Subject: Three-seat driving ride for our arcades

Hello,

We run amusement arcades and want our own driving simulator: a six-axis motion platform that carries three people in front of three screens. One drives and two ride along. We would take 30 a year.

It has to fit our usual bay, 3.1 by 3.1 m on the floor, under a 2.8 m ceiling at any point of the ride. Guests get in from a low step, so the cockpit floor may be at most 800 mm up when parked. Some sites are upstairs, so please stay under 800 kg without riders. It will be bolted to concrete with M16 anchors, inside a fence that we supply.

The three riders weigh up to 270 kg together. From mid-height we want 200 mm up and down, 300 mm fore-aft and sideways, 10° of roll and pitch and 12° of yaw, a lift speed of 400 mm/s, and sideways cues of 0.3 g. It runs ten hours a day, indoors, on a public floor where nothing may leak.

Supply is 230 V single phase, 32 A. Controls go in a separate cabinet with battery backup, built by our own contractor. Stops must follow EN 60204-1. The driver and the two others each need a stop within reach, and a power cut or a dead drive must not leave anyone stranded.

We already buy the seats (four M8 screws on 360 x 340 mm) and the screens (778 x 446 x 50 mm, VESA 200 with M6). Please use them.

We can pay €40,000 a machine without the cabinet. We assume a normal machine builder: sheet-metal and machine shops, welding and coating in house, and suppliers for castings, mouldings, extrusions, gears, grinding, plating and electronics.

Regards,
Purchasing

**Design reasoning**

**What the ride asks of each axis**

The cockpit comes to about 420 kg, so with riders 690 kg has to move. Shared by six supports, that is 690 × 9.81 / 6 = 1.13 kN each, straight up.

**Getting six axes under a low floor**

1. *Six telescopic legs, not cranks.* A crank with a 240 mm throw needs 1.13 kN × 0.24 m = 270 N·m. On a 3.8 N·m motor that means a 71:1 reducer, six times over. The price rules that out. Hydraulic cylinders could leak on a public floor. I take six identical electric cylinders, each on a ball joint at both ends.

2. *The cockpit hangs between the legs.* A closed leg is 1,384 mm from ball to ball and puts the upper joints 1,219 mm up. Seats above those joints would break the 800 mm limit. Folding the motor alongside would save about 203 mm of leg (motor 168, shaft 35), but the joints would still be near 950 mm. So two arms and a tail tower reach out at joint height and the floor hangs below them, at 704 mm over the mat.

3. *Stroke 400 mm.* From closed to open the cockpit rises 472 mm. With 300 mm it would rise about 358 mm, or ±179 mm, short of the ±200 mm asked.

4. *One seat in front, two behind.* Three abreast would measure 1,570 mm over the cushions. Two measure 1,028 mm and fit a 1,290 mm floor.

**A leg that pushes, holds and stops**

5. *Motor in line with the screw.* The hung cockpit needs long legs anyway, so length costs nothing, and a belt drive and its housing are saved.

6. *Rolled 25 x 8 ball screw, 1.2 kW motor.* Rated thrust is 2π × 0.9 × 3.8 / 0.008 = 2.69 kN, and peak thrust 6.7 kN. Level, a leg needs 1.13 / 0.80 = 1.41 kN; far poses are estimated at up to 2.5 kN. A 10 mm lead gives only 2.15 kN. A 5 mm lead gives 250 mm/s, too slow. At 3,000 rpm the 8 mm lead gives 400 mm/s.

7. *Brake in the motor.* A ball screw runs back under load. The 5 N·m brake holds 2π × 5 / 0.008 = 3.9 kN.

8. *Load path around the motor.* The 90 x 90 x 2 sleeve carries the push from bearing housing to tail cap: 6.7 kN over about 630 mm² at its socket holes is 11 MPa. The motor's casing carries none of it. The rod side is thinnest at its plug's 17.8 mm neck, with 27 MPa. The lower buffer's worst 23 kN makes these at most 37 and 92 MPa.

9. *Guidance.* A piston with a guide band runs in a honed 63 mm bore, and the rod in a bronze bush. At full stroke the two are still 266 mm apart. Ball joints at both ends would let the rod turn with the screw, so a brass strip in the barrel keys the piston.

10. *Ends of stroke.* A sensor 50 mm before each end slows the leg. From 400 to 80 mm/s at 2 m/s² takes (0.4² − 0.08²) / 4 = 38 mm, and about 5 mm more pass before the drive reacts. Limit sensors follow, then polyurethane buffers 10 mm beyond the stroke.

11. *Rod ends, not universal joints.* They are bought complete and cost less. They tilt only ±23.3°, so the lugs lean 23° at the foot and 10° at the top to use that range both ways. An M20 bolt at 250 N·m clamps each joint with about 70 kN.

**A frame that is shaken all day**

12. *Base.* A six-sided ring of 80 x 40 x 4 tube has spokes, and sleeves for six M16 anchors. It is 40 mm high, and the leg cables run inside it.

13. *Cradle.* A ring of 120 x 60 x 4 tube carries two box arms and a braced tail tower. Each arm has 8 mm sides and 3 mm skins, and is thinnest just above its root, where it is 52 mm deep and 360 mm wide. Level, two legs push up 2.26 kN at 537 mm: 1,214 N·m over 54,000 mm³ is 22 MPa. Diaphragms stand where the lower skin bends. With 0.3 g of shaking I estimate a stress range of 47 MPa at the ring's front corners, against 66 MPa for endless life, and 61 MPa at the tower's plated knees, against 83 MPa. Strain gauges must confirm both. The knees set the tower's tube, 100 x 50 with 5 mm walls. With 4 mm they would see 71 MPa, and 83 / 71 = 1.17 falls short of the 1.35 that EN 1993-1-9 asks where an uninspected crack could drop the tail. The 5 mm wall adds about 17% to the section modulus: 71 / 1.17 = 61 MPa, and 83 / 61 = 1.36. That, like 66 / 47 = 1.40 at the corners, is too close for an estimate: a full weld calculation must settle both before release.

**Skins without tooling**

14. *Folded sheet.* Moulded shells would need large moulds paid for by 30 sets a year. Laser-cut, folded sheet needs none. The nose's skins are 1.5 mm steel, welded to the cradle. Hood and tail are 1.5 mm aluminium and unscrew.

15. *Controls.* The driver has three pedals and a single-axis stick on a post at the right hand, which keeps the view of the middle screen clear. It is less like a car than a wheel.

**Cables and electrics**

Two sockets on the base take power and signals from the cabinet. Each leg has one power plug and one signal plug, so it can be wired and tested alone. One conduit climbs a leg to the cockpit. Computer, 12 V supply, amplifier and mains block stand in a bay behind the rear seats, 103 mm deep, with a fan in its single hatch.

**How it is made**

- Tubes: sawn, mitred, drilled, welded, powder coated; the two round screen uprights are bent first.
- Plates and skins: laser and press brake.
- Leg parts: turned and milled; pilots and rods are ground, and rods chromed.
- Barrels: bought honed tube, threaded at both ends.
- Hood hatches, lenses and trim plates: laser-cut plastic.
- Lamp and cockpit boards: FR4, from an electronics supplier.
- Bought: motors, screws, bearings, rod ends, seats, screens, pedals, stick, electrics.

**Order of assembly**

1. Weld and coat the base; fit sockets and cables.
2. Build and test six legs.
3. Weld the cradle with its lugs in a jig; coat it.
4. Fit screens, hood, bulkhead, tail, rear cover, electrics and seats.
5. Stand the legs on the base, lower the cockpit and bolt the upper joints.
6. Lay the conduit, plug in, and run with ballast.

For service, one hatch opens the electrics bay, three hood hatches reach the screen plugs, and a plugged port greases each nut with the leg parked.

**Check against the brief**

- Floor 3.1 x 3.1 m: met only with the machine turned 45° in the bay; the installation plan for that isn't in the model yet. Square to the bay it would fit only parked, with 2.75 x 2.71 m: the ±300 mm of surge asked for would sweep 2.71 + 0.60 = 3.31 m, and the full ±340 mm 3.39 m. Turned, the cockpit measures 2.58 m along each side of the bay, and with full surge or sway 2.58 + 2 × 0.34 × cos 45° = 3.06 m. The fence stands outside that by its safety gap, on all four sides, so beyond the bay; the buyer must be asked whether there is room.
- Ceiling 2.8 m: met, 2.47 m fully raised.
- Step-in 800 mm: met, 704 mm.
- Mass 800 kg: not shown yet. The budget is 667 kg, but a tally of the pieces is nearer 730 kg, too near the limit for an estimate; to be summed piece by piece, then weighed.
- 270 kg of riders: to be tested with ballast. The 2.5 kN estimated for far poses is only 7% under the rated 2.69 kN, so leg loads and motor heat need a proper calculation first.
- Travel: met by geometry from mid-height, with ±230 mm heave, ±340 mm surge and sway, ±12° roll and pitch, ±15° yaw. These are single-axis figures; combined moves must share them.
- Lift speed 400 mm/s: met between the slow-down sensors, with at least 455 mm/s. In the last 50 mm of stroke at each end the legs drop to 80 mm/s.
- 0.3 g sideways: to be tested. Even 0.5 g is estimated at 3.4 kN a leg, under the 6.7 kN peak.
- Ten hours a day: to be tested, after working out the life of screws, bearings and rod ends.
- No leaks: to be tested. There is no oil circuit, but the legs are greased inside and breathe at their lower ends.
- 230 V, 32 A: lifting takes up to 690 × 9.81 × 0.49 / 0.9 = 3.7 kW, about 16 A before drive losses, and the cockpit adds 3 A. To be tested with the cabinet.
- EN 60204-1: to be assessed with the cabinet.
- Stops in reach: met, one at the driver's right, 0.64 m from the seat's middle in plan, and one between the rear seats, 0.30 m from theirs.
- Power cut or dead drive: brakes hold, and the cabinet's battery parks the ride. With a dead drive the attendant lowers one leg at a time, which is slow and needs a rescue box that isn't in the model yet. After full sway with only the driver aboard, the cockpit may come to rest about 70 mm high and pitched 7°. On the way down a leg may pass a skirt by as little as an estimated 7 mm. How guests get off there, and that gap with its tolerances, must be settled on paper first. To be tested.
- Anchors, seats, screens: fits met, with 18 mm holes for M16, M8 on 360 x 340 mm, and VESA 200 with M6 for 778 x 446 x 50 mm. The anchors' load is still to be calculated.
- €40,000: not costed. Identical legs, rolled screws, rod ends, stock tube and folded skins serve it.

**Weak spots still open**

- The two tail legs pass the skirts by an estimated 39 mm within the permitted poses. Beyond them some strokes would hit, so the controller must open the stop loop there.
- Rod ends use an estimated 21° of their 23.3°, and 22° with the buffers squashed. The 1.3° left must be checked against the lugs' weld tolerance.
- The gaps between legs and cockpit can crush a hand. So a coded safety switch for the fence's gate must come with each machine, though it isn't among the pieces yet, and the wiring plan puts it in the stop loop, at the cabinet. It doesn't protect riders: side guards are needed wherever they can reach a leg.

design.py (build123d, millimetres) builds the pieces and their assembly, and ends with product, the parts list, where each made piece names the folder of its shop programs. Its other words: bodies: what moves as one, the first standing still; joins: how the copies of a body hold; joints: a tree, each at 0 in the pose drawn; holds_by: the pair that keeps a setting, or hand, or load; loops: pins that close a linkage; couples: gears, screws, belts and cables; cables: drawn only; order: each copy with the way it comes from, and how far; show: about six seconds of the product at work; stands: false if it is held, hung or bolted down; mounted: what a wall, door or bench holds; carries: the load of its use; yearly: how many are made in a year; spec: the ratings, loads, sizes and flows of such a product; drives: what moves each axis; tools: tool points with their payload; unit: two parts of one bought reducer or screw. Part 1 of 5:

FILE: design.py
"""Three-seat driving simulator: a faceted cockpit hung between six electric cylinders."""

from functools import cache
from math import atan2, copysign, cos, degrees, pi, radians, sin, sqrt, tan

from build123d import *

# The tail is toward +x, the screens toward -x, the riders' left toward -y.

# ---------------------------------------------------------------- sizes
# Tube sections: width, height, wall
BASE_TUBE = (80, 40, 4, 5)
FRAME_TUBE = (40, 60, 3, 4)
SILL_TUBE = (120, 60, 4, 5)
TOWER_TUBE = (100, 50, 5, 6)
RAIL_TUBE = (40, 80, 3, 4)
POST_TUBE = (40, 40, 2, 3)
SLEEVE_TUBE = (90, 90, 2, 4)
SKIN = 1.5  # steel where it is welded to the cradle, aluminium in the shells that are screwed on
COVER_T, LIP, LIP_HOLE = 2, 32, 20  # the walls of the electrics bay, their flanges, and how far out these are screwed
SEAM = 0.1  # each sheet stands this far back from a welded seam
RIVET_NUT_D, RIVET_HEAD, RIVET_NUT_L = 9, 1.5, 13  # M6, where covers are screwed to tubes
LOOSE_HOLE_D, WASHER_T = 9, 3  # M6 screws have room for the weldments' scatter, under thick washers
CLINCH_HOLE_D, STUD_D = {4: 5.4, 6: 8.7}, 4  # self-clinching nuts and earth studs

# Base
LONG_SIDE, SHORT_SIDE = 1810, 940
BASE_W, BASE_H = BASE_TUBE[:2]
SHORT_OUT = (2 * LONG_SIDE + SHORT_SIDE) / sqrt(12)
LONG_OUT = (LONG_SIDE + 2 * SHORT_SIDE) / sqrt(12)
SHORT_WAYS = (300, 60, 180)
CROSS_BAR_AT = 760
HUB_T = 4  # plates that close the spokes' meeting
ANCHOR_D, ANCHOR_AT = 18, 830  # for M16 floor anchors
ANCHOR_SLEEVE_D = 25  # keeps an anchor from crushing the tube
CABLE_HOLE_D, CABLE_HOLE_AT = 22, 700
DRAW_HOLE_D, DRAW_HOLE_AT = 40, 400  # under each corner, to draw the cables round it
POST_LEAD_D, SKIN_LEAD_D, FLOOR_LEAD_D, FOOTWELL_LEAD_D, SHELF_LEAD_D = 25, 14, 20, 100, 60  # holes for the cockpit's grommets
SOCKET_AT, SOCKET_SCREWS, SOCKET_HOLE_D, SOCKET_HOLE_PITCH = 130, (130, 32), 25, 35  # size 24B heavy-duty sockets

# End joints
PAD = (130, 80, 12)
LUG_W, LUG_T, LUG_HOLE, LUG_TIP = 130, 12, 45, 33
# The lugs lean so that the rod ends tilt alike both ways
FOOT_ROOT, FOOT_ASIDE, FOOT_LEAN = 1241, 324, 23
HEAD_ROOT, HEAD_ASIDE, HEAD_LEAN = 1162, 157, 10
HEAD_Z, HEAD_T, HEAD_LUG_T = 1272, 12, 20
# M20 bolts of class 10.9 with nuts of class 10, at 250 N m, clamp ball, spacer and lug with 70 kN: the peak thrust neither opens nor shifts the stack
PIN_D, PIN_L, PIN_HOLE, PIN_WASHER = 20, 120, 20.5, (37, 21, 4)
BALL_D, BALL_W, BALL_NECK = 42, 44, 26
SPACER_L, SPACER_D, SPACER_BORE = 14, 36, 20.1
BALL_OFF = LUG_T + SPACER_L + BALL_W / 2
EYE_D, EYE_W, EYE_L, EYE_THREAD = 58, 20, 77, 35  # the shank is that of ISO 12240-4, M20 x 1.5

# Legs; stations run along the leg from the foot's ball
STROKE, OVERRUN, LEAD = 400, 10, 8
BOX, BOX_WALL, BOX_R = SLEEVE_TUBE[0], SLEEVE_TUBE[2], SLEEVE_TUBE[3]
BOX_FROM, BOX_TO = 112, 445  # the box has seams between its cap, sleeve, housing and flange
BARREL_D, BARREL_TO, CAP_TO = 73, 1250, 1264
ROD_D = 39.93  # 39.96 with its chrome
# The inside of a leg, from here to the cockpit's sizes
SPIGOT, LEAD_IN = BOX - 2 * BOX_WALL - 2, 0.8  # the sleeve is 84.7 inside at the least
SEAM_RELIEF = (16, 1.5)  # a scallop in each side of a spigot clears the sleeve's weld bead: its diameter and depth
TAIL_BOSS_D, TAIL_T, TAIL_SPIGOT_H = 40, 8, 5
TAIL_BOLT_L, VENT_SPOT, MOTOR_PLUGS = 80, (31.5, 0), [(26, -18), (26, 18)]
LEG_SOCKET_AT, LEG_SOCKET_Y, LEG_SOCKET_D, LEG_PLUG_L = 137, (-13, 13), 16, 42  # M17 connectors for power and signal, on the inboard side
MOTOR_AT, MOTOR_W, MOTOR_L, MOTOR_FLANGE = 317, 80, 168, 8
MOTOR_PILOT, MOTOR_PCD, MOTOR_SHAFT_D, MOTOR_SHAFT_L = 70, 90, 19, 35  # 80 mm servo flange
MOTOR_BOLTS = [(x * MOTOR_PCD / sqrt(8), y * MOTOR_PCD / sqrt(8)) for x, y in ((1, 1), (-1, 1), (-1, -1), (1, -1))]
HUB_D, HUB_L, SPIDER_L = 40, 25, 16
SPIDER_AT = MOTOR_AT + MOTOR_SHAFT_L
FLANGE_T, FLANGE_SPIGOT_H, FLANGE_BORE, FLANGE_RELIEF = 10, 3.5, 29, (39, 3)
# The barrel is screwed onto the flange's neck with 150 N m, and a ground pilot holds it on the bearings' axis.
# Both threads are timed, so that the sensors come to stand inboard. The upper stop's 17 kN shear them with 13 MPa
NECK_H, NECK_THREAD_H, NECK_CUP, PILOT_PLAY = 28, 16, (58, 12), 0.02
FLANGE_AT = BOX_TO - FLANGE_T
FLANGE_BOLTS = [(x * 33.5, y * 33.5) for x, y in ((1, 1), (-1, 1), (-1, -1), (1, -1))]
FLANGE_VENT = (-23.2, 12.8, 4)  # x, y and diameter of the hole by which the barrel breathes
COUNTERBORE = (11, 6.5)  # for M6 cap screws
BEARING_D, BEARING_BORE, BEARING_L = 47, 20, 28  # two 7204 back to back
SHIM_T = 0.5  # picked at assembly, so that the flange clamps the outer rings
BEARING_AT = FLANGE_AT - FLANGE_SPIGOT_H - SHIM_T - BEARING_L
HOUSING_L, HOUSING_SPIGOT_H = FLANGE_AT - MOTOR_AT, 8
HOUSING_ROOM, HOUSING_SHOULDER, HOUSING_PILOT_H = (46, 80), 41, 4
HOUSING_LEAD, LEAD_SLOT_W, LEAD_LANE = (-26.5, 15, 10), 5, 40.5
SLEEVE_AT = BOX_FROM + TAIL_T
SLEEVE_L = MOTOR_AT + HOUSING_SPIGOT_H - SLEEVE_AT
PILLAR_AF, PILLAR_STUD = 10, 18
PILLAR_AT = SLEEVE_AT + TAIL_SPIGOT_H + 0.8  # short of the cap, so that its screws (3 N m) clamp the sleeve
PILLAR_L = MOTOR_AT - MOTOR_FLANGE - PILLAR_AT
SCREW_D, SCREW_END_D, SCREW_TO, TIP_D, TIP_L = 25, 15, 1020, 12, 20
SCREW_COLLAR = (28, 8)  # ground with the journal; a 7204 asks for a shoulder of 25.6
SCREW_AT, TIP_END, TIP_WASHER_T = SPIDER_AT + SPIDER_L, SCREW_TO + TIP_L + 0.1, 1.6  # the washer bears on the screw's tip, not on its bush
NUT_D, NUT_L, NUT_FLANGE, NUT_PCD = 40, 62, (62, 48, 12), 51  # DIN 69051 flange nut 25 x 8
NUT_BOLTS = [(NUT_PCD / 2 * cos(radians(a)), NUT_PCD / 2 * sin(radians(a))) for a in (45, 90, 135, 225, 270, 315)]
BORE, BARREL_THREAD = 63, (65, 28)
PISTON_D, PISTON_L, PISTON_POCKET, BAND_SEAT = 62.4, 117, 80, (60, 25, 15)
ROD_L, ROD_BORE, ROD_THREAD, PLUG_THREAD = 682, 28, (36, 35), (30, 24)
ROD_PIN_HOLE = (5, 3.5, 50)  # for a pin spanner: diameter, depth and height; it stays short of the bush
PLUG_COLLAR, PLUG_NECK, PLUG_STUD, PLUG_FLATS = 8, 4, 40, (32, 6)
FINE = 1.5  # pitch of the large threads
LOCKNUT_H = 10
# Polyurethane of 95 Shore A, 1350 N/mm: outside, bore and nose. At the worst a leg meets one at full speed (35 J) with its load and
# its drive's peak thrust behind it: the lower one gives 17 mm at 23 kN, and the upper one 12 mm at 17 kN. Each has room for more
LOWER_BUFFER, UPPER_BUFFER, BUFFER_T, BUFFER_NOSE, BUFFER_SEAT = (47, 30, 39), (55, 41, 51), 40, 5, 3
# With the leg parked, a pointed nozzle reaches the funnel nipple in the ball nut's flange through a plugged port in the barrel
GREASE_WAY, GREASE_D, GREASE_PLUG_L, NIPPLE_D, GREASE_BORE = 112.5, 8, 4.5, 6, 3
STRIP_W, STRIP_T, STRIP_FROM, STRIP_TO, STRIP_NOSE = 16, 6, 486, 1022, (2, 10)
STRIP_BACK = sqrt(BORE**2 - STRIP_W**2) / 2
STRIP_SCREW_D, STRIP_SCREWS = 4, (510, 745, 980)
SLOT_W, SLOT_FLOOR = STRIP_W + 0.2, 24.2
# A sensor opens when the piston's end comes within 3 of its middle, and stays open beyond; within the stroke a limit sensor's whole face is free.
# Every stop is a ramp of 2 m/s2, which gives the riders 1.3 g.
# A slow-down sensor before each end of the stroke brings a leg from 400 to 80 mm/s in 43 mm; the limit sensor then stops it in 3 of the 8 that are left
SLOW_ZONE, SENSOR_PAST, SENSOR_WAY, SENSOR_D, SENSOR_H, SENSOR_GAP = 50, 5, 155, 8, 12, 0.5
SENSOR_SOCKETS_AT, SENSOR_SOCKET_H, LEAD_CLIPS_AT, SENSOR_LEAD_D = (415, 385), 11, (680, 880), 2.5
LEAD_PAIR = (-1.5, 1.5)  # the two leads of a plug lie side by side
SCREW_SUNK = 36  # countersunk heads lie this far from the barrel's axis
CAP_L, BUSH, WIPER, STOP_TUBE, STOP_SEAT = 52, (46, 30), (50, 5), (55, 6), 14
CAP_AT, PRESS = CAP_TO - CAP_L, 0.08
BUSH_PRESS, BUSH_BORE = 0.05, 40.06  # r7 and E7 as sold; pressed in, the bore closes to 40.02, which leaves the chromed rod 0.06
CAP_PIN_HOLES = (31, 5, 6)  # for a pin spanner: radius, diameter, depth

# Cradle
# A ring of wide tube joins the arms to a braced tower. Loaded, and shaken 0.3 g each way, the welds see a stress range of 40 MPa
# at the arms' roots and crooks and 47 MPa at the ring's front corners, of the 66 that they bear for good
FLOOR_Z, FLOOR_NOSE, FLOOR_T, FLOORBOARD_T, MAT_T = 690, -1213, SKIN, 9, 3
FRAME_Z = FLOOR_Z - FRAME_TUBE[1]
FRAME_REAR, FRAME_NOSE, NOSE_HALF = 740, -1180, 182
FRAME_CROSSES = (-850, -110, 165)
TRAY, TRAY_FLANGE, TRAY_L, TRAY_JOINT, TRAY_GAP = (100, 32), 30, 930, -212, 2  # two lengths carry the cables under the floor
DROP_D = 50  # the cables' way down to them
DUCT, DUCT_AT = (60, 40, 330), 950  # and up the nose
# The cockpit's bundle runs in a conduit: in a bow from the base to two clamps on a barrel, and in a hanging loop to the right arm's head
BUNDLE_D, CONDUIT_D, CONDUIT_LEG, CONDUIT_WAY, CONDUIT_OUT, CLAMPS_AT, CLAMP_W = 12, 21, 6, 270, 70, (480, 800), 20
GLAND_D, GLAND_L, GLAND_THREAD, GLAND_SEAT, BASE_GLAND_AT, HEAD_GLAND_AT = 20, 40, 10, 14, (58, 240), 1200
ARM_HALF, ARM_PLATE, ARM_SKIN = 180, 8, 3
DIAPHRAGM_T, DIAPHRAGM_VENT, MITRE_PLAY = 6, 8, 1.5  # across each arm at its root and its crook, and in the ring's mitre behind it
ARM_FOOT, ARM_HEEL, ARM_KNEE, ARM_CROOK, ARM_END, ARM_TOP = 640, 675, 860, 915, 1240, 1355
KNEE_R, CROOK_R = 125, 60
HORN = [(ARM_END, 1410), (1163, 1410), (1122, 1372), (1122, ARM_TOP)]
HEAD_FROM = 1110
CHEVRON_HALF, CHEVRON_RISE, CHEVRON_W, CHEVRON_PITCH, CHEVRON_FIRST, CHEVRONS = 80, 38, 7, 35, 125, 23
TOWER_Y, TOWER_LEAN, TOWER_END, BRACE_FOOT, BRACE_TOP = 160, 16, 1205, 570, 560
TOWER_PLATE = (124, 62)  # in the mitre between each post and its beam: proud at the sides, flush toward the bay's walls
SILL_PLATE_AT = 654  # a mitre plate in each sill's rear end stands under the toe of its brace
BULKHEAD_SCREWS, COVER_SCREWS, BRACE_SCREW, CEILING_SCREW = (150, 400, 660), (35, 575), 110, 1050
TOWER_LEADS, TOWER_LEAD_IN = (205, 330), 30
TAIL_HEAD = (HEAD_FROM, 1250, 200)
UPRIGHT_D, UPRIGHT_Y, UPRIGHT_KNEE, UPRIGHT_BEND, UPRIGHT_R = 60, 160, 882, 42, 240  # the bend begins at the knee's height
UPRIGHT_WALL, UPRIGHT_CAP, UPRIGHT_VENT = 2, (66, 4), (25, 4)  # the cap's diameter and thickness, its vent's place and diameter
PLINTH, PLINTH_T, PLINTH_TOP, DOUBLER_T = (480, 440), SKIN, 815, 4
SEATS = [(-365, 0), (387, -271), (387, 271)]
SEAT_BOLT = (180, 170)
SEAT_BOLTS = [(x * SEAT_BOLT[0], y * SEAT_BOLT[1]) for x in (-1, 1) for y in (-1, 1)]
REAR_STOP_Z, STOP_LEAN, STOP_PLATE, STOP_LEAD_AT = 1080, 15, (104, 68, 3), 75  # a post between the rear seats holds their riders' stop button
# The steering stick stands on a post at the driver's right hand, over the arm member
STICK_AT, STICK_PLATE_T, STICK_LEAD_OFF, STICK_SCREWS = (-470, 310, 1010), 4, 24, (64, 64)
STICK_FLANGE, STICK_BODY, STICK_SHAFT, STICK_PIVOT, STICK_SWING = (76, 4), (48, 45), 12, -14, 20

# Screens and hood
SCREEN_X, SCREEN_PITCH, SCREEN_TURN = -1045, 780, 40
SCREEN_W, SCREEN_H, SCREEN_D, BEZEL, SCREEN_Z = 778, 446, 50, 10, 1583
VESA, VESA_PLATE, VESA_T = 200, (250, 240), 3  # VESA 200 x 200, M6
HOOD_D, HOOD_END, HOOD_EAVE, HOOD_CORNER = 210, 785, 1818, -257
HOOD_SCREWS, RAIL_END, RAIL_POST = (60, 360, 630), 725, 700
CROWN, CROWN_SHOULDER, CROWN_PEAK, BROW = (307, 2000), 1936, (205, 1917), (270, 1874)
CHEEK_Z, CHEEK_PAD = 1550, (45, 38, 46)  # the pad's height, and its slopes across and up
HOOD_GAP, SEAL = 4, (10, 6)  # the hood stands clear of shelf, arms and screens, on foam tape
FACE_LIP = 20  # a flange over each screen stiffens the hood's face and bears on the tape
HOOD_HATCH, HOOD_HATCH_Z, HOOD_HATCH_LAP = (320, 170, 3), 1455, 20  # behind each screen's plugs
SHELF_T, SPEAKER_AT, SPEAKER_D, SPEAKER_PCD = SKIN, (-1160, 275), 90, 112
NOSE_CREASE, NOSE_KINK, LINER_CREASE = 925, -985, (805, 1105)
GLOW = [(-1226, 1283), (-908, 1305), (-1260, 940), (-1284, 1063)]  # footwell panel, x and z
NOSE_SLIT, NOSE_SLIT_W, NOSE_LENS = [(-592, 965), (-628, 1235)], 22, (995, 1090)  # its rear edge in x and z, and its lens's ends in z
LEDGE_Y, LEDGE_LIP = 190, 20  # the shelf fills the corners under the side screens
SHELF_PLAY, COLLAR, COLLAR_PLAY = 3, 90, 0.5  # the shelf has room round the welded uprights; loose collars, pushed against them, close the gaps

# Tail; outlines on the sides are x and z, on the fascia y and z
TAIL_X, TAIL_TOP, TAIL_RAKE, DECK_FRONT = 1335, 1498, 0.24, 782
VALLEY, RIDGE_Y, SHOULDER, EAVE = (146, 1458), 170, (440, 1452), (500, 1425)
SIDE_PANEL, SIDE_PANEL_H = [(781, 1382), (1094, 1307), (1167, 1257), (1088, 1153), (690, 1105)], 22
SLITS = [[(835, 1303), (874, 1299), (842, 1176), (799, 1171)],
         [(880, 1298), (919, 1292), (884, 1178), (848, 1176)],
         [(978, 1291), (1025, 1289), (1029, 1247), (1006, 1192), (955, 1188), (979, 1239)]]
SIDE_LENS = [(825, 1316), (1036, 1299), (1040, 1245), (1014, 1180), (785, 1158)]
SIDE_SCREWS = [(870, 1338), (1110, 1255), (795, 1138)]  # flush standoffs
SKIRT_LOW = FRAME_Z - RIVET_HEAD - SKIN
SKIRT_EDGE, SKIRT_FRONT = [(1170, 1050), (984, 735), (868, SKIRT_LOW)], [(335, SKIRT_LOW), (335, 713), (353, 827), (439, 935), (472, 1022)]
# A skirt juts out from its flank by a step, which widens toward the tip and sheds outward. A return stiffens its rear edge, and narrows where a leg passes
STEP_FROM, STEP_TO, STEP_NECK, STEP_W, STEP_SLOPE, SKIRT_RETURN = 675, 1165, 1000, 10, 0.15, (100, 16)
POD_FRONT, POD_H, POD_LAND = [(484, SKIRT_LOW), (372, 738), (372, 826), (439, 929), (522, 993)], 30, 4
POD_FLARES, POD_RIMS = (18, 16, 4, 4, 12, 14, 14, 14, 18), (26, 32, 26, 26, 20, 17, 17, 17, 20)  # by side, from the top one round by the rear
POD_TRIM_T, POD_GROOVE = 5, 10
TAIL_LENS, TAIL_LENS_T = [(-438, 1440), (-235, 1440), (-238, 1303), (-400, 1230), (-497, 1275), (-476, 1408)], 6
BADGE = (185, 1317, 1432)
SILL_SCREWS, FASCIA_SCREWS = (380, 600), (1232, 60)
COCKPIT_BOARD, BOARD_T, BOARD_EDGE, BOARD_LIFT = (110, 70), 1.6, 5, 6 - SKIN
# Behind each lens lies a board of its own shape, whose LEDs stand about as far apart as they are from the lens
TAIL_PITCH, SIDE_PITCH, GLOW_PITCH, PLUG_H, PLUG_HOLE_D = 27, 14, 30, 10, 22
LAMP_BOX_D, LAMP_BOX_IN, LAMP_BOX_LIP, GUSSET = 30, 8, 9, 9
TAIL_PLUG, SIDE_PLUG, GLOW_PLUGS = (-280, 1382), (860, 1235), [(29, -15), (47, -23)]  # y and z, x and z, and from the last foot
SIDE_PROP = (867, 1256)  # a screw beside the plug takes its push
GLOW_DEPTH, LAMP_FOOT, LAMP_FEET = 45, (24, 22, 4, 20), [(0, 0.15), (0, 0.7), (1, 0.7), (3, 0.3)]  # each foot's side of the window, and its share of that side
NOSE_LIGHT = (96, 20, 3)
TRIM_D = 6  # bead over the tail's front edge, beside the riders
SUPPLY_PLUG, USB_PLUG = (53, 20.5), (54, 4.6)
LAMP_PLUGS, BUCKLE_PLUGS = [(-36 + 14.5 * k, -29) for k in range(6)], [(-34 + 14 * k, 11) for k in range(3)]

X, Y, Z = Vector(1, 0, 0), Vector(0, 1, 0), Vector(0, 0, 1)


# ---------------------------------------------------------------- geometry
def polar(way, out, aside=0, z=0):
    """The point so far out along a compass way, and so far to the left of it."""
    c, s = cos(radians(way)), sin(radians(way))
    return Vector(out * c - aside * s, out * s + aside * c, z)


def arm(out, aft, z):
    """A point of the left arm."""
    return polar(240, out, aft, z)


def hood(along, toward, z):
    """A point along the left screen from its inner edge, and toward the driver."""
    return Vector(SCREEN_X, -SCREEN_PITCH / 2, 0) + polar(SCREEN_TURN - 90, along, toward, z)


def other(p):
    """The same point, outline or list of outlines on the right-hand side."""
    return Vector(p.X, -p.Y, p.Z) if isinstance(p, Vector) else [other(q) for q in p]


def across(half):
    """An outline that crosses the centre line, from its left half."""
    return half + other(half[::-1])


def through(a, b, c, out):
    """The plane through three points, looking out."""
    normal = (b - a).cross(c - a).normalized()
    return Plane(a, z_dir=normal * copysign(1, normal.dot(out)))


def meet(*planes, **given):
    """Where three planes meet; x=, y= or z= stands for a plane."""
    rows = [(p.z_dir, p.z_dir.dot(p.origin)) for p in planes] + [({"x": X, "y": Y, "z": Z}[k], v) for k, v in given.items()]
    (a, p), (b, q), (c, r) = rows
    return (b.cross(c) * p + c.cross(a) * q + a.cross(b) * r) / a.dot(b.cross(c))


def laid(plane, outline):
    """An outline given in x and z, laid on a side wall."""
    return [meet(plane, x=x, z=z) for x, z in outline]


def frame(origin, z, x):
    """A place whose z axis is given, with x as near as it can be."""
    return Plane(origin, x_dir=x - z * (x.dot(z) / z.dot(z)), z_dir=z).location


def spot(place, x=0, y=0, z=0):
    return (place * Pos(x, y, z)).position


def way(place, x=0, y=0, z=0):
    return spot(place, x, y, z) - place.position


def paired(place):
    """A place on the left and its like on the right."""
    return [place, frame(other(place.position), other(way(place, z=1)), other(way(place, x=1)))]


def sides(outline):
    return list(zip(outline, outline[1:] + outline[:1]))


def normal_of(outline):
    return sum((a.cross(b) for a, b in sides(outline)), Vector()).normalized()


def inset(outline, by):
    """An outline with each side moved in, by one distance or by one a side."""
    normal = normal_of(outline)
    steps = by if isinstance(by, (list, tuple)) else [by] * len(outline)
    ins = [normal.cross(b - a).normalized() for a, b in sides(outline)]
    moved = []
    for k, p in enumerate(outline):
        u, v, s, t = ins[k - 1], ins[k], steps[k - 1], steps[k]
        c = u.dot(v)
        if c < 1 - 1e-9:
            moved.append([p + (u * (s - c * t) + v * (t - c * s)) / (1 - c * c)])
        else:
            moved.append([p + u * s] + [p + v * t] * (abs(s - t) > 1e-6))
    return [p for corner in moved for p in corner]


def tray(face, sink, flares):
    """The facets of a tray: its face, and a flange from each side that sinks and flares out."""
    rim = [p + sink for p in inset(face, [-f for f in flares])]
    return [face] + [[a, b, d, c] for (a, b), (c, d) in zip(sides(face), sides(rim))]


def lip(a, b, toward, width=LIP):
    """A flange with mitred ends, on the side from a to b."""
    along = (b - a).normalized()
    out = (toward - along * toward.dot(along)).normalized()
    return [a, b, b + (out - along) * width, a + (out + along) * width]


def on_line(p, a, b):
    along = (b - a).normalized()
    return (p - a).cross(along).length < 1e-4 and 0 < (p - a).dot(along) < (b - a).length


class Panel:
    """A sheet that is cut flat and folded. facets: outlines of its show face, each folded from an earlier one.
    out: the way the first one looks. beside: facets that it meets at a seam. on: planes that its edges stand on.
    holes, drills: (centre, diameter), cut or drilled. windows: outlines. rounds: (corner, radius).
    reliefs: bends that stop short of their corners by more or less than one thickness, more to make room for the punch."""

    def __init__(self, facets, out, t=SKIN, radii=None, beside=(), on=(), holes=(), drills=(), windows=(), rounds=(), reliefs=None):
        self.t, self.holes, self.drills, self.windows, self.rounds = t, holes, drills, windows, rounds
        self.given, self.reliefs = (facets, out, radii, beside, on), reliefs or {}
        self.facets = [facets[0] if normal_of(facets[0]).dot(out) > 0 else facets[0][::-1]]
        self.hinges = []
        for facet in facets[1:]:
            self.fold(facet, radii[len(self.hinges)] if radii else t)
        self.normals = [normal_of(f) for f in self.facets]
        first = self.facets[0]
        self.plane = Plane(first[0], x_dir=first[1] - first[0], z_dir=self.normals[0])
        self.place = self.plane.location
        self.flipped = frame(other(first[0] - self.normals[0] * t), -other(self.normals[0]), other(self.plane.x_dir))

    def fold(self, facet, radius):
        """Hangs a facet on the side that it shares with an earlier one."""
        for parent, earlier in enumerate(self.facets):
            for a, b in sides(earlier):
                for turned in (facet, facet[::-1]):
                    if any((p - b).length + (q - a).length < 1e-6 for p, q in sides(turned)):
                        n, m = normal_of(earlier), normal_of(turned)
                        angle = atan2(n.cross(m).dot((b - a).normalized()), n.dot(m))
                        back = (radius + self.t * (angle > 0)) * tan(abs(angle) / 2)
                        self.hinges.append(dict(parent=parent, child=len(self.facets), a=a, b=b, angle=angle, radius=radius, back=back))
                        return self.facets.append(turned)
        raise ValueError("a facet shares no side with an earlier one")

    def setback(self, k, a, b):
        """How far the flat of facet k ends short of its side a to b: for a bend, a seam or a face that it stands on."""
        middle, n = (a + b) / 2, self.normals[k]
        inward = n.cross(b - a).normalized()
        for h in self.hinges:
            if k in (h["parent"], h["child"]) and max((p - h["a"]).cross((h["b"] - h["a"]).normalized()).length for p in (a, b)) < 1e-6:
                return h["back"]
        stops = [p.z_dir for p in self.given[4] if max(abs((q - p.origin).dot(p.z_dir)) for q in (a, b)) < 1e-4]
        for facet in [*self.facets, *self.given[3]]:
            for p, q in sides(facet):
                if on_line(middle, p, q) and (p - q).normalized().cross((a - b).normalized()).length < 1e-4:
                    stops += [m for m in [inward - normal_of(facet).cross(q - p).normalized()] if m.length > 1e-4]
        return max([max(0, self.t * n.dot(m) / inward.dot(m)) + SEAM for m in stops], default=0)

    @cache
    def flats(self):
        return [inset(f, [self.setback(k, a, b) for a, b in sides(f)]) for k, f in enumerate(self.facets)]

    def bend_line(self, h):
        """Where a bend leaves its parent's flat: the length that both flats share, less a relief at each end."""
        along, spans = (h["b"] - h["a"]).normalized(), []
        for k in (h["parent"], h["child"]):
            ends = [(p - h["a"]).dot(along) for p in self.flats()[k] if abs((p - h["a"]).cross(along).length - h["back"]) < 1e-5]
            spans.append((min(ends), max(ends)))
        relief = self.reliefs.get(h["child"] - 1, self.t) if h["radius"] < 8 * self.t else 0
        start = h["a"] + self.normals[h["parent"]].cross(along) * h["back"]
        return start + along * (max(s[0] for s in spans) + relief), start + along * (min(s[1] for s in spans) - relief)

    def facet_of(self, p):
        off = lambda k: round(abs((p - self.facets[k][0]).dot(self.normals[k])), 3)
        return min(range(len(self.facets)), key=lambda k: (off(k), min((p - q).length for q in self.facets[k])))

    def mirrored(self, start=0):
        """The other hand. start: the corner at which its first outline begins, which sets the side that it is measured from."""
        (first, *rest), out, radii, beside, on = self.given
        facets = [first[start:] + first[:start], *rest]
        right = lambda marks: [(other(p), size) for p, size in marks]
        return Panel(other(facets), other(out), self.t, radii, other(beside), [Plane(other(p.origin), z_dir=other(p.z_dir)) for p in on],
                     right(self.holes), right(self.drills), other(self.windows), right(self.rounds), self.reliefs)


def folded(panel):
    """The sheet as folded: each flat with its holes and windows, then the bends between them."""
    own = panel.plane.to_local_coords
    with BuildPart() as sheet:
        for k, flat in enumerate(panel.flats()):
            face = Plane(own(flat[0]), z_dir=own(panel.plane.origin + panel.normals[k]))
            uv = lambda p: tuple(face.to_local_coords(own(p)))[:2]
            with BuildSketch(face) as sketch:
                Polygon(*map(uv, flat), align=None)
                for corner, radius in panel.rounds:
                    if panel.facet_of(corner) == k:
                        fillet(sketch.vertices().sort_by_distance(uv(corner))[0], radius)
                for window in panel.windows:
                    if panel.facet_of(window[0]) == k:
                        Polygon(*map(uv, window), align=None, mode=Mode.SUBTRACT)
                for centre, d in [*panel.holes, *panel.drills]:
                    if panel.facet_of(centre) == k:
                        with Locations(uv(centre)):
                            Circle(d / 2, mode=Mode.SUBTRACT)
            extrude(sketch.sketch, amount=panel.t, dir=-face.z_dir)
        for h in panel.hinges:
            (a, b), n = panel.bend_line(h), panel.normals[h["parent"]]
            centre = a - n * (h["radius"] + panel.t) if h["angle"] > 0 else a + n * h["radius"]
            edge = Face(Wire.make_polygon([own(p) for p in (a, b, b - n * panel.t, a - n * panel.t)]))
            revolve(edge, Axis(own(centre), (own(b) - own(a)) * copysign(1, h["angle"])), abs(degrees(h["angle"])))
    return sheet.part


class Tube:
    """A length of box section from a to b, with its height along up. cuts: the normals of its two ends, if they aren't square.
    holes: (point on a face, way in, diameter, depth, the pitch if tapped)."""

    def __init__(self, section, a, b, up, cuts=(None, None), holes=()):
        self.section, self.length = section, (b - a).length
        self.plane = Plane(a, x_dir=b - a, z_dir=up)
        own = self.plane.to_local_coords
        self.cuts = [own(a + n) / own(a + n).X if n else X for n in cuts]
        self.mitres, self.bevels = [-degrees(atan2(n.Y, 1)) for n in self.cuts], [-degrees(atan2(n.Z, 1)) for n in self.cuts]
        self.holes = [(own(p), own(a + into), *rest) for p, into, *rest in holes]
        self.place = self.plane.location
        self.flipped = frame(other(a), -other(up), other(b - a))


def ring_tube(section, outline, k, z, holes=(), butts=None):
    """Side k of a mitred frame with that outer outline. butts: a side that is another member's face."""
    middle = [p + Z * z for p in inset(outline, [section[0] / 2 * (j != butts) for j in range(len(outline))])]
    (a, b), n = sides(middle)[k], len(outline)
    return Tube(section, a, b, Z, [Z.cross(outline[j % n] - middle[j % n]) for j in (k, k + 1)], holes)


def sawn(tube):
    """The tube as sawn and drilled."""
    w, h, wall, r = tube.section
    with BuildPart() as bar:
        with BuildSketch(Plane.YZ.offset(-w)):
            RectangleRounded(w, h, r)
            RectangleRounded(w - 2 * wall, h - 2 * wall, r - wall, mode=Mode.SUBTRACT)
        extrude(amount=tube.length + 2 * w)
        for x, normal, keep in zip((0, tube.length), tube.cuts, (Keep.TOP, Keep.BOTTOM)):
            split(bisect_by=Plane((x, 0, 0), z_dir=normal), keep=keep)
        for at, into, d, depth, pitch in tube.holes:
            with Locations(Plane(at, z_dir=into).location):
                Cylinder(d / 2, depth, align=UP, mode=Mode.SUBTRACT)
    return bar.part


UP = (Align.CENTER, Align.CENTER, Align.MIN)


def turned(outside, inside=None):
    """A round piece from its outside and its bore, each as (diameter, height) from the bottom up."""
    inside = inside or [(0, outside[0][1]), (0, outside[-1][1])]
    with BuildPart() as piece:
        with BuildSketch(Plane.XZ):
            Polygon(*[(d / 2, z) for d, z in outside + inside[::-1]], align=None)
        revolve(axis=Axis.Z)
    return piece.part


def ring(outer, inner, height, z=0):
    return turned([(outer, z), (outer, z + height)], [(inner, z), (inner, z + height)])


def rods(d, low, high, spots=((0, 0),)):
    """Upright cylinders at those spots, to add or to cut."""
    return [Solid.make_cylinder(d / 2, high - low, Plane((x, y, low))) for x, y in spots]


def drilled(d, mouth, depth, spots, tap_drill=None, beyond=0):
    """Blind holes from the height mouth (depth is negative downward); a tapped one runs on at its tap drill's size."""
    s, core = copysign(1, depth), tap_drill or d
    end = depth + s * beyond
    profile = [(d, 0), (d, depth)] + [(core, depth), (core, end)] * bool(tap_drill) + [(0, end + s * core / 2 * tan(radians(20)))]
    hole = Solid.revolve(Face(Wire.make_polygon([(0, 0, 0)] + [(w / 2, 0, z) for w, z in profile])), 360, Axis.Z)
    return [hole.moved(Pos(x, y, mouth)) for x, y in spots]


def copies(piece, places):
    return [place * piece for place in places]


def corners(size, edge=0):
    return [(x * (size[0] / 2 - edge), y * (size[1] / 2 - edge)) for x in (-1, 1) for y in (-1, 1)]


# ---------------------------------------------------------------- the six legs' places
# Each leg: the short side that it stands on, its hand there, and the way to its head.
LEG_WAYS = [(180, 1, 240), (300, -1, 240), (300, 1, 0), (60, -1, 0), (60, 1, 120), (180, -1, 120)]


def lug(compass, root, aside, z, lean, up):
    """The place of a leaning lug's hole, LUG_T behind its outer face: z along the pin, x toward the lug's tip."""
    pin = polar(compass, cos(radians(lean)), 0, up * sin(radians(lean)))
    tip = polar(compass, -sin(radians(lean)), 0, up * cos(radians(lean)))
    return frame(polar(compass, root, aside, z) + tip * LUG_HOLE, pin, tip)


FOOT_LUGS = [lug(side, FOOT_ROOT, hand * FOOT_ASIDE, BASE_H + PAD[2], FOOT_LEAN, 1) for side, hand, head in LEG_WAYS]
HEAD_PINS = [lug(head, HEAD_ROOT, -hand * HEAD_ASIDE, HEAD_Z, HEAD_LEAN, -1) for side, hand, head in LEG_WAYS]
HEAD_LUGS = [lug(head, HEAD_ROOT, 0, HEAD_Z, HEAD_LEAN, -1) for head in (240, 120, 0)]
PINS = FOOT_LUGS + HEAD_PINS
BALLS = [spot(pin, z=BALL_OFF) for pin in PINS]
LEGS = [frame(foot, head - foot, way(pin, z=1)) for foot, head, pin in zip(BALLS, BALLS[6:], FOOT_LUGS)]
TOP_EYES = [frame(head, foot - head, way(pin, z=1)) for foot, head, pin in zip(BALLS, BALLS[6:], HEAD_PINS)]
LEG_L = (BALLS[6] - BALLS[0]).length
LOWER_BUFFER_AT = BOX_TO + NECK_H - NECK_CUP[1] - BUFFER_SEAT
NUT_AT = LOWER_BUFFER_AT + BUFFER_T + OVERRUN
PISTON_AT = NUT_AT + NUT_FLANGE[2]
ROD_TOP = PISTON_AT + PISTON_L - ROD_THREAD[1] + ROD_L
STOP_TUBE_AT = PISTON_AT + PISTON_L + STROKE + OVERRUN + BUFFER_T
STOP_TUBE_L = CAP_AT + STOP_SEAT - STOP_TUBE_AT


def radial(compass, out, station, aside=0):
    """A place on a leg's side: z points outward, x up the leg."""
    return frame(polar(compass, out, aside, station), polar(compass, 1), Z)


SENSORS = [radial(SENSOR_WAY, BARREL_D / 2, PISTON_AT + s) for s in (-SENSOR_PAST, SLOW_ZONE, PISTON_L + STROKE - SLOW_ZONE, PISTON_L + STROKE + SENSOR_PAST)]
SENSOR_SOCKETS = [radial(180, BOX / 2, s, -HOUSING_LEAD[1]) for s in SENSOR_SOCKETS_AT]
LEAD_CLIPS = [radial(SENSOR_WAY, BARREL_D / 2, s) for s in LEAD_CLIPS_AT]
LEG_SOCKETS = [radial(180, BOX / 2, LEG_SOCKET_AT, -y) for y in LEG_SOCKET_Y]
GREASE_PORT = radial(GREASE_WAY, BARREL_D / 2, NUT_AT + NUT_FLANGE[2] / 2)
STRIP_SCREW_HEADS = [radial(180, SCREW_SUNK, s) for s in STRIP_SCREWS]
CONDUIT_CLAMPS = [LEGS[CONDUIT_LEG - 1] * Pos(0, 0, s) * Rot(0, 0, CONDUIT_WAY) for s in CLAMPS_AT]


def in_legs(*places):
    """That place, or those places, in each of the six legs."""
    return [leg * place for leg in LEGS for place in places]


def up_leg(station, spots=((0, 0),), turn=Rot(0, 0, 0)):
    return in_legs(*[Pos(x, y, station) * turn for x, y in spots])


OVER = Rot(180, 0, 0)

# ---------------------------------------------------------------- base
HEXAGON = [polar(side, SHORT_OUT, hand * SHORT_SIDE / 2) for side in SHORT_WAYS for hand in (-1, 1)]


def anchors(compass):
    return [polar(compass, LONG_OUT - BASE_W / 2, s * ANCHOR_AT) for s in (-1, 1)]


def long_side_holes(compass):
    return [(p + Z * BASE_H, -Z, ANCHOR_SLEEVE_D, BASE_H, 0) for p in anchors(compass)] + [
        (polar(compass, LONG_OUT - BASE_W, s * CABLE_HOLE_AT, BASE_H / 2), polar(compass, 1), CABLE_HOLE_D, BASE_TUBE[2], 0) for s in (-1, 1)]


SOCKETS = [frame(polar(120, LONG_OUT - BASE_W / 2, s * SOCKET_AT, BASE_H), Z, polar(210, 1)) for s in (-1, 1)]
SOCKET_SCREW_SPOTS = [socket * Pos(x, y, 0) for socket in SOCKETS for x, y in corners(SOCKET_SCREWS)]
SOCKET_HOLES = [socket * Pos(k * SOCKET_HOLE_PITCH, 0, 0) for socket in SOCKETS for k in (-1, 0, 1)]
BASE_GLAND = Pos(polar(120, LONG_OUT - BASE_GLAND_AT[0], BASE_GLAND_AT[1], BASE_H))
BASE_EARTH = SOCKETS[0] * Pos(-110, 0, 0)
BASE_SHORT_SIDE = ring_tube(BASE_TUBE, HEXAGON, 0, BASE_H / 2,
                            [(polar(SHORT_WAYS[0], SHORT_OUT - BASE_W / 2, s * DRAW_HOLE_AT), Z, DRAW_HOLE_D, BASE_TUBE[2], 0) for s in (-1, 1)])
BASE_LONG_SIDE = ring_tube(BASE_TUBE, HEXAGON, 1, BASE_H / 2, long_side_holes(0))
BASE_SOCKET_SIDE = ring_tube(BASE_TUBE, HEXAGON, 3, BASE_H / 2, long_side_holes(120)
                             + [(p.position, -Z, SOCKET_HOLE_D, BASE_TUBE[2], 0) for p in SOCKET_HOLES]
                             + [(p.position, -Z, 4, BASE_TUBE[2], 0.7) for p in SOCKET_SCREW_SPOTS + [BASE_EARTH]]
                             + [(BASE_GLAND.position, -Z, GLAND_D, BASE_TUBE[2], FINE)])
HUB_OUT = BASE_W * cos(radians(30))
LONG_SPOKE = Tube(BASE_TUBE, polar(300, HUB_OUT, 0, BASE_H / 2), polar(300, SHORT_OUT - BASE_W, 0, BASE_H / 2), Z)
SHORT_SPOKE = Tube(BASE_TUBE, polar(0, HUB_OUT, 0, BASE_H / 2), polar(0, LONG_OUT - BASE_W, 0, BASE_H / 2), Z)
CROSS_BAR = Tube(BASE_TUBE, polar(300, CROSS_BAR_AT, BASE_W / 2, BASE_H / 2),
                 meet(Plane(polar(300, CROSS_BAR_AT), z_dir=polar(300, 1)), x=LONG_OUT - BASE_W, z=BASE_H / 2), Z, (None, X))
HUB_PLATE = Panel([[polar(30 + 60 * k, BASE_W, 0, BASE_H) for k in range(6)]], Z, HUB_T)
FOOT_PAD = Panel([[Vector(x * PAD[1] / 2, y * PAD[0] / 2, 0) for x, y in ((-1, -1), (1, -1), (1, 1), (-1, 1))]], Z, PAD[2])
FOOT_PADS = [frame(polar(side, SHORT_OUT - BASE_W / 2, hand * FOOT_ASIDE, BASE_H + PAD[2]), Z, polar(side, 1)) for side, hand, head in LEG_WAYS]
FOOT_LUG = Panel([[Vector(x, y * LUG_W / 2, LUG_T) for x, y in ((-LUG_HOLE, -1), (LUG_TIP, -1), (LUG_TIP, 1), (-LUG_HOLE, 1))]], Z, LUG_T,
                 holes=[(Z * LUG_T, PIN_HOLE)])
HEAD_LUG_HOLE = LUG_HOLE - (HEAD_LUG_T - LUG_T) * tan(radians(HEAD_LEAN))  # the root's inner edge stands on the head plate
HEAD_LUG_OUTLINE = across([Vector(-HEAD_LUG_HOLE, -ARM_HALF + ARM_PLATE, LUG_T), Vector(LUG_TIP, -HEAD_ASIDE - 45, LUG_T)])
HEAD_LUG = Panel([HEAD_LUG_OUTLINE], Z, HEAD_LUG_T, drills=[(Vector(0, s * HEAD_ASIDE, LUG_T), PIN_HOLE) for s in (-1, 1)],
                 rounds=[(p, 20) for p in HEAD_LUG_OUTLINE[1:3]])
LUG_BACKS = [pin * OVER for pin in FOOT_LUGS] + [pin * Pos(0, 0, LUG_T - HEAD_LUG_T) * OVER for pin in HEAD_PINS]
THIRDS = [Rot(0, 0, a) for a in (0, 120, 240)]

# ---------------------------------------------------------------- cradle
SILL_Y = -arm(ARM_FOOT, ARM_HALF, 0).Y
RING = across([arm(ARM_FOOT, -ARM_HALF, 0), arm(ARM_FOOT, ARM_HALF, 0), Vector(FRAME_REAR, -SILL_Y)])
NOSE_OUTLINE = across([Vector(FRAME_NOSE, -NOSE_HALF), RING[0]])
FRAME_W, SILL_W, FRAME_MID = FRAME_TUBE[0], SILL_TUBE[0], (FRAME_Z + FLOOR_Z) / 2


def rivet_holes(spots, into, section):
    return [(p, into, RIVET_NUT_D, section[2], 0) for p in spots]


SILL_SCREW_SPOTS = [Vector(x, -SILL_Y + FRAME_W / 2, FRAME_Z) for x in SILL_SCREWS]
DROP = Vector(FRAME_REAR - SILL_W / 2, 0, FLOOR_Z)
TRAY_HOSTS = {"Footwell member-1": FRAME_CROSSES[0], "Arm member-1": RING[0].X + SILL_W / 2, "Rear member-1": DROP.X,
              "Cross member-1": FRAME_CROSSES[1], "Cross member-2": FRAME_CROSSES[2]}
TRAY_SCREWS = [across([Vector(x, -(TRAY[0] + TRAY_FLANGE) / 2, FRAME_Z)]) for x in TRAY_HOSTS.values()]
TRAY_TURNS = [Pos(TRAY_JOINT, 0, 0) * Rot(0, 0, turn) * Pos(-TRAY_JOINT, 0, 0) for turn in (0, 180)]
ARM_RAIL = ring_tube(SILL_TUBE, RING, 0, FRAME_MID)
LEFT_SILL = ring_tube(SILL_TUBE, RING, 1, FRAME_MID, rivet_holes(SILL_SCREW_SPOTS, Z, SILL_TUBE))

REAR_MEMBER = ring_tube(SILL_TUBE, RING, 2, FRAME_MID, rivet_holes(TRAY_SCREWS[2], Z, SILL_TUBE)
                        + [(p, into, DROP_D, SILL_TUBE[2], 0) for p, into in ((DROP, -Z), (DROP - Z * SILL_TUBE[1], Z))])
RIGHT_SILL = ring_tube(SILL_TUBE, RING, 3, FRAME_MID, rivet_holes(other(SILL_SCREW_SPOTS), Z, SILL_TUBE))
ARM_MEMBER = ring_tube(SILL_TUBE, RING, 5, FRAME_MID, rivet_holes(TRAY_SCREWS[1], Z, SILL_TUBE))
NOSE_RAIL, NOSE_MEMBER = (ring_tube(FRAME_TUBE, NOSE_OUTLINE, k, FRAME_MID, butts=1) for k in (0, 3))


def cross_member(x, inner_side, holes=()):
    a, b = inner_side
    face = through(a, b, a + Z, Y)
    end = meet(face, x=x, z=FRAME_MID)
    return Tube(FRAME_TUBE, end, other(end), Z, (face.z_dir, other(face.z_dir)), holes)


FOOTWELL_MEMBER = cross_member(FRAME_CROSSES[0], inset(NOSE_OUTLINE, FRAME_W)[:2], rivet_holes(TRAY_SCREWS[0], Z, FRAME_TUBE))
CROSS_MEMBER = cross_member(FRAME_CROSSES[1], inset(RING, SILL_W)[1:3], rivet_holes(TRAY_SCREWS[3], Z, FRAME_TUBE))
STRINGER = Tube(FRAME_TUBE, Vector(FRAME_CROSSES[2] + FRAME_W / 2, -TOWER_Y, FRAME_MID), Vector(FRAME_REAR - SILL_W, -TOWER_Y, FRAME_MID), Z)


def cable_tray():
    """The front length. Turned end for end it is the rear one, so it has the holes of both."""
    half, top, ends = TRAY[0] / 2, FRAME_Z - RIVET_HEAD - SKIN, [TRAY_JOINT - TRAY_GAP / 2 - x for x in (TRAY_L, 0)]
    section = across([Vector(0, -half - TRAY_FLANGE, top), Vector(0, -half, top), Vector(0, -half, top - TRAY[1])])
    facets = [[p + X * x for p, x in zip((a, a, b, b), ends + ends[::-1])] for a, b in zip(section, section[1:])]
    holes = [(Vector(TRAY_JOINT - abs(p.X - TRAY_JOINT), p.Y, top), LOOSE_HOLE_D) for pair in TRAY_SCREWS for p in pair]
    return Panel([facets[k] for k in (2, 1, 3, 0, 4)], -Z, holes=holes, reliefs=dict.fromkeys(range(4), 0))


CABLE_TRAY = cable_tray()

# The tower: two leaning posts, tied together and braced to the sills, and two beams that carry the tail's head plate.
TOWER_UP, TOWER_AFT = Vector(sin(radians(TOWER_LEAN)), 0, cos(radians(TOWER_LEAN))), Vector(cos(radians(TOWER_LEAN)), 0, -sin(radians(TOWER_LEAN)))
(TOWER_D, TOWER_W), HEAD_TOP = TOWER_TUBE[:2], HEAD_Z + HEAD_T
TOWER_BACK = Plane((FRAME_REAR, 0, FLOOR_Z), x_dir=Y, z_dir=TOWER_AFT)
TOWER_FRONT = Plane(meet(TOWER_BACK.offset(-TOWER_D), y=0, z=FLOOR_Z), x_dir=Y, z_dir=TOWER_AFT)
TOWER_MIDDLE = TOWER_FRONT.offset(TOWER_D / 2)
TOWER_BEND = meet(TOWER_MIDDLE, y=-TOWER_Y, z=HEAD_TOP + TOWER_D / 2)
TOWER_MITRE = (TOWER_UP + X).normalized()
POST_TOP, BEAM_START = (TOWER_BEND + along * DIAPHRAGM_T / 2 / TOWER_MITRE.X for along in (-TOWER_UP, X))
FRONT_SCREWS = [spot(TOWER_FRONT.location, -TOWER_Y, h) for h in BULKHEAD_SCREWS]
BACK_SCREWS = [spot(TOWER_BACK.location, -TOWER_Y, h) for h in COVER_SCREWS]
BEAM_SCREW = Vector(CEILING_SCREW, -TOWER_Y, HEAD_TOP)
POST_LEADS = [spot(TOWER_FRONT.location, -TOWER_Y, h, TOWER_LEAD_IN) for h in TOWER_LEADS]
TOWER_POST = Tube(TOWER_TUBE, meet(TOWER_MIDDLE, y=-TOWER_Y, z=FLOOR_Z), POST_TOP, Y, (Z, TOWER_MITRE),
                  rivet_holes(FRONT_SCREWS, TOWER_AFT, TOWER_TUBE) + rivet_holes(BACK_SCREWS, -TOWER_AFT, TOWER_TUBE)
                  + [(p - Y * TOWER_W / 2, Y, POST_LEAD_D, TOWER_W, 0) for p in POST_LEADS])
TOWER_BEAM = Tube(TOWER_TUBE, BEAM_START, Vector(TOWER_END, -TOWER_Y, TOWER_BEND.Z), Y, (TOWER_MITRE, None), rivet_holes([BEAM_SCREW], Z, TOWER_TUBE))
KNEE_PLATE = Panel([[spot(frame(BEAM_START, TOWER_MITRE, Z), x * TOWER_PLATE[0] / 2, y * TOWER_PLATE[1] / 2) for x, y in ((-1, -1), (1, -1), (1, 1), (-1, 1))]],
                   TOWER_MITRE, DIAPHRAGM_T)  # post and beam are welded to it through their walls, and the toes under the beam are ground smooth
TOWER_TIE = Tube(FRAME_TUBE, *across([spot(TOWER_MIDDLE.location, TOWER_W / 2 - TOWER_Y, BRACE_TOP)]), TOWER_UP)
BRACE_ENDS = [meet(TOWER_MIDDLE, y=-BRACE_FOOT, z=FLOOR_Z), spot(TOWER_MIDDLE.location, -TOWER_Y - TOWER_W / 2, BRACE_TOP)]
BRACE_UP = (BRACE_ENDS[1] - BRACE_ENDS[0]).normalized()
BRACE_OUT = TOWER_AFT.cross(BRACE_UP)
BRACE_SCREWS = [BRACE_ENDS[0] + BRACE_UP * BRACE_SCREW + TOWER_AFT * s * TOWER_D / 2 for s in (-1, 1)]
BRACE_LEAD = BRACE_ENDS[0] + (BRACE_ENDS[1] - BRACE_ENDS[0]) * 2 / 3


def brace(side):
    holes = rivet_holes(BRACE_SCREWS[:1], TOWER_AFT, TOWER_TUBE) + rivet_holes(BRACE_SCREWS[1:], -TOWER_AFT, TOWER_TUBE)
    holes.append((BRACE_LEAD - BRACE_OUT * TOWER_W / 2, BRACE_OUT, POST_LEAD_D, TOWER_W, 0))
    return Tube(TOWER_TUBE, *side(BRACE_ENDS), side(BRACE_OUT), (Z, Y), [(side(p), side(into), *rest) for p, into, *rest in holes])


LEFT_BRACE, RIGHT_BRACE = brace(lambda p: p), brace(other)
FASCIA_SCREW_SPOTS = [Vector(FASCIA_SCREWS[0], s * FASCIA_SCREWS[1], HEAD_TOP) for s in (-1, 1)]
TAIL_HEAD_PLATE = Panel([across([Vector(x, -TAIL_HEAD[2], HEAD_TOP) for x in TAIL_HEAD[:2]])], Z, HEAD_T, holes=[(p, LOOSE_HOLE_D) for p in FASCIA_SCREW_SPOTS])

# The arms: a tread and an under skin between two side plates.
ARM_IN = ARM_HALF - ARM_PLATE
ARM_FRONT, ARM_AFT = Plane(arm(0, -ARM_HALF, 0), z_dir=arm(0, -1, 0)), Plane(arm(0, ARM_IN, 0), z_dir=arm(0, -1, 0))
TREAD_LINE = [(ARM_END - 3, ARM_TOP), (ARM_KNEE, ARM_TOP), (ARM_FOOT, FLOOR_Z - FRAME_TUBE[3])]
UNDER_LINE = [(HEAD_FROM, HEAD_Z), (ARM_CROOK, HEAD_Z), (ARM_HEEL, FRAME_Z + 2), (ARM_FOOT, FRAME_Z + 2)]


def arm_skin(line):
    return [[arm(r, -ARM_IN, z), arm(r, ARM_IN, z), arm(s, ARM_IN, w), arm(s, -ARM_IN, w)] for (r, z), (s, w) in zip(line, line[1:])]


def arm_side(aft, end):
    outline = [arm(r, aft, z) for r, z in TREAD_LINE[1:] + UNDER_LINE[:0:-1] + end]
    return Panel([outline], arm(0, aft, 0), ARM_PLATE, rounds=[(outline[0], KNEE_R), (outline[4], CROOK_R)])


ARM_TREAD = Panel(arm_skin(TREAD_LINE), Z, ARM_SKIN, [KNEE_R - ARM_SKIN])
ARM_UNDER_SKIN = Panel(arm_skin(UNDER_LINE), -Z, ARM_SKIN, [CROOK_R, ARM_SKIN])
ARM_REAR_PLATE = arm_side(ARM_HALF, [(ARM_END, HEAD_Z)] + HORN)
ARM_FRONT_PLATE = arm_side(-ARM_HALF, [(TREAD_LINE[0][0], HEAD_Z), TREAD_LINE[0]])
HEAD_HOLE = Pos(arm(HEAD_GLAND_AT, 0, HEAD_Z)) * OVER  # M20 x 1.5: it takes the conduit on the right, and a plug on the left
HEAD_GLAND = paired(HEAD_HOLE)[1]
ARM_HEAD_PLATE = Panel([[arm(r, t, HEAD_TOP) for r, t in ((HEAD_FROM, -ARM_IN), (1265, -ARM_IN), (1306, -105), (1295, -85), (ARM_END - 3, -60), (ARM_END - 3, ARM_IN), (HEAD_FROM, ARM_IN))]],
                       Z, HEAD_T, drills=[(HEAD_HOLE.position + Z * HEAD_T, GLAND_D)])
BOTH_ARMS = [Rot(0, 0, 0), Rot(0, 0, -120)]
TREAD_INSIDE, UNDER_INSIDE = (Plane(skin.facets[1][0], z_dir=skin.normals[1]).offset(-ARM_SKIN) for skin in (ARM_TREAD, ARM_UNDER_SKIN))


def diaphragm(a, b, **more):
    """A plate across the arm, from side plate to side plate and from a to b."""
    return Panel([[p + arm(0, s * (ARM_IN - SEAM), 0) for p, s in ((a, -1), (a, 1), (b, 1), (b, -1))]], arm(-1, 0, 0), DIAPHRAGM_T, **more)


# The root's diaphragm ties the under skin's fold to the tread's foot. The crook's is welded in on three sides before the tread goes on
ROOT_ENDS = [meet(skin, Plane(Vector(), z_dir=arm(0, 1, 0)), z=z) for skin, z in ((UNDER_INSIDE, FRAME_Z + 8), (TREAD_INSIDE, FLOOR_Z - 3))]
ROOT_DIAPHRAGM = diaphragm(*ROOT_ENDS, on=[UNDER_INSIDE, TREAD_INSIDE], holes=[(sum(ROOT_ENDS, Vector()) / 2, DIAPHRAGM_VENT)])
CROOK_OUT, CROOK_TURN, CROOK_DEPTH = -(ARM_UNDER_SKIN.normals[0] + ARM_UNDER_SKIN.normals[1]).normalized(), ARM_UNDER_SKIN.hinges[0]["angle"], 48
CROOK_FOOT = (arm(ARM_CROOK, 0, HEAD_Z) + CROOK_OUT * (CROOK_R + ARM_SKIN + SEAM - CROOK_R / cos(CROOK_TURN / 2))
              + CROOK_OUT.cross(arm(0, 1, 0)) * -DIAPHRAGM_T / 2)
CROOK_DIAPHRAGM = diaphragm(CROOK_FOOT, CROOK_FOOT + CROOK_OUT * CROOK_DEPTH)


def mitre_plate():
    """It lies against two walls just inside the arm rail's rear mitre, and is welded in before the ring is closed."""
    wall, inner = SILL_TUBE[2], inset(RING, SILL_W)[1]
    face = through(RING[1], inner, inner + Z, arm(0, 1, 0)).offset(-wall)
    walls = [Plane(arm(r, 0, 0), z_dir=arm(1, 0, 0)) for r in (ARM_FOOT - wall - MITRE_PLAY, ARM_FOOT - SILL_W + wall)]
    low, high = FRAME_Z + wall + SEAM, FLOOR_Z - wall - MITRE_PLAY
    outline = [meet(face, walls[k], z=z) for k, z in ((0, low), (0, high), (1, high), (1, low))]
    return Panel([outline], face.z_dir, DIAPHRAGM_T, on=walls, rounds=[(p, 3) for p in outline], holes=[(sum(outline, Vector()) / 4, DIAPHRAGM_VENT)])


MITRE_PLATE = mitre_plate()
RAIL_PLATES = [MITRE_PLATE.place, MITRE_PLATE.flipped]
SILL_PLATES = [sill * rail.inverse() * at for sill, rail, at in
               zip(paired(Pos(SILL_PLATE_AT, -SILL_Y, 0)), paired(frame(RING[1], Z, arm(0, 1, 0))), RAIL_PLATES)]


def chevron(k):
    """Tread slot k in the flat: three stations across, each with its distance down the tread."""
    s = CHEVRON_FIRST + k * CHEVRON_PITCH
    return [(-CHEVRON_HALF, s), (0, s + CHEVRON_RISE), (CHEVRON_HALF, s)]


# The screen frame: two uprights, a post on each arm, and three rails.
RAIL_OUT = HOOD_D - SKIN - RIVET_HEAD
RAIL_MID = RAIL_OUT - RAIL_TUBE[0] / 2
RAIL_LOW = SCREEN_Z - RAIL_TUBE[1] / 2
RAIL_BEND = hood(-RAIL_MID * tan(radians(SCREEN_TURN / 2)), -RAIL_MID, SCREEN_Z)
FACING, ALONG = polar(SCREEN_TURN, 1), polar(SCREEN_TURN - 90, 1)
HOOD_SCREW_SPOTS = [hood(a, -HOOD_D, SCREEN_Z) for a in HOOD_SCREWS]
CENTRE_RAIL = Tube(RAIL_TUBE, RAIL_BEND, other(RAIL_BEND), Z, (ALONG - Y, other(ALONG - Y)))
SIDE_RAIL = Tube(RAIL_TUBE, RAIL_BEND, hood(RAIL_END, -RAIL_MID, SCREEN_Z), Z, (ALONG - Y, None),
                 rivet_holes([hood(a, -RAIL_OUT, SCREEN_Z) for a in HOOD_SCREWS], FACING, RAIL_TUBE))
RAIL_PROP = Tube(POST_TUBE, hood(RAIL_POST, -RAIL_MID, HEAD_TOP), hood(RAIL_POST, -RAIL_MID, RAIL_LOW), FACING)
KNEE = Vector(RAIL_BEND.X, -UPRIGHT_Y, UPRIGHT_KNEE)
UPRIGHTS = [frame(knee, Y, Z) for knee in across([KNEE])]  # x runs up the tube from its knee, and y aft
UPRIGHT_TOP, UPRIGHT_SOLE = RAIL_LOW - UPRIGHT_CAP[1] - UPRIGHT_KNEE, FLOOR_Z + FLOOR_T - UPRIGHT_KNEE
UPRIGHT_TAIL = 1.5 * UPRIGHT_D  # the straight for the bender's clamp, which is then cut level with the floor
SCREENS = [frame(hood(SCREEN_PITCH / 2, 0, SCREEN_Z), FACING, -ALONG), frame(Vector(SCREEN_X, 0, SCREEN_Z), X, Y),
           frame(other(hood(SCREEN_PITCH / 2, 0, SCREEN_Z)), other(FACING), other(ALONG))]
VESA_SPOTS, VESA_FACE = corners((VESA, VESA)), -SCREEN_D


def screen_bracket():
    w, h, low, back = VESA_PLATE[0] / 2, VESA_PLATE[1] / 2, RAIL_TUBE[1] / 2 - 5, RAIL_TUBE[0] - RAIL_OUT
    web = [Vector(x * w, y * h, VESA_FACE) for x, y in ((-1, -1), (1, -1), (1, 1), (-1, 1))]
    wings = [[Vector(s * w, y, z) for y, z in ((-h, VESA_FACE), (h, VESA_FACE), (h, VESA_FACE - 25), (low, back), (-low, back), (-h, VESA_FACE - 25))] for s in (-1, 1)]
    return Panel([web, *wings], Z, VESA_T, holes=[(Vector(x, y, VESA_FACE), LOOSE_HOLE_D) for x, y in VESA_SPOTS])


SCREEN_BRACKET = screen_bracket()
# The driver steers with the side stick, and the pedals set the pace
PEDAL_T, PEDAL_LEAN, PEDAL_SCREWS, PEDAL_SPOTS, PEDAL_PIVOT = 6, 24, (214, 90), (-76, 0, 76), (-35, 26)
PEDAL_OUT = Vector(cos(radians(PEDAL_LEAN)), 0, sin(radians(PEDAL_LEAN)))  # their plate is welded in between the uprights' bends
PEDALS = frame(Vector(KNEE.X + UPRIGHT_R, 0, KNEE.Z) + PEDAL_OUT * (PEDAL_T - UPRIGHT_R), PEDAL_OUT, Y)
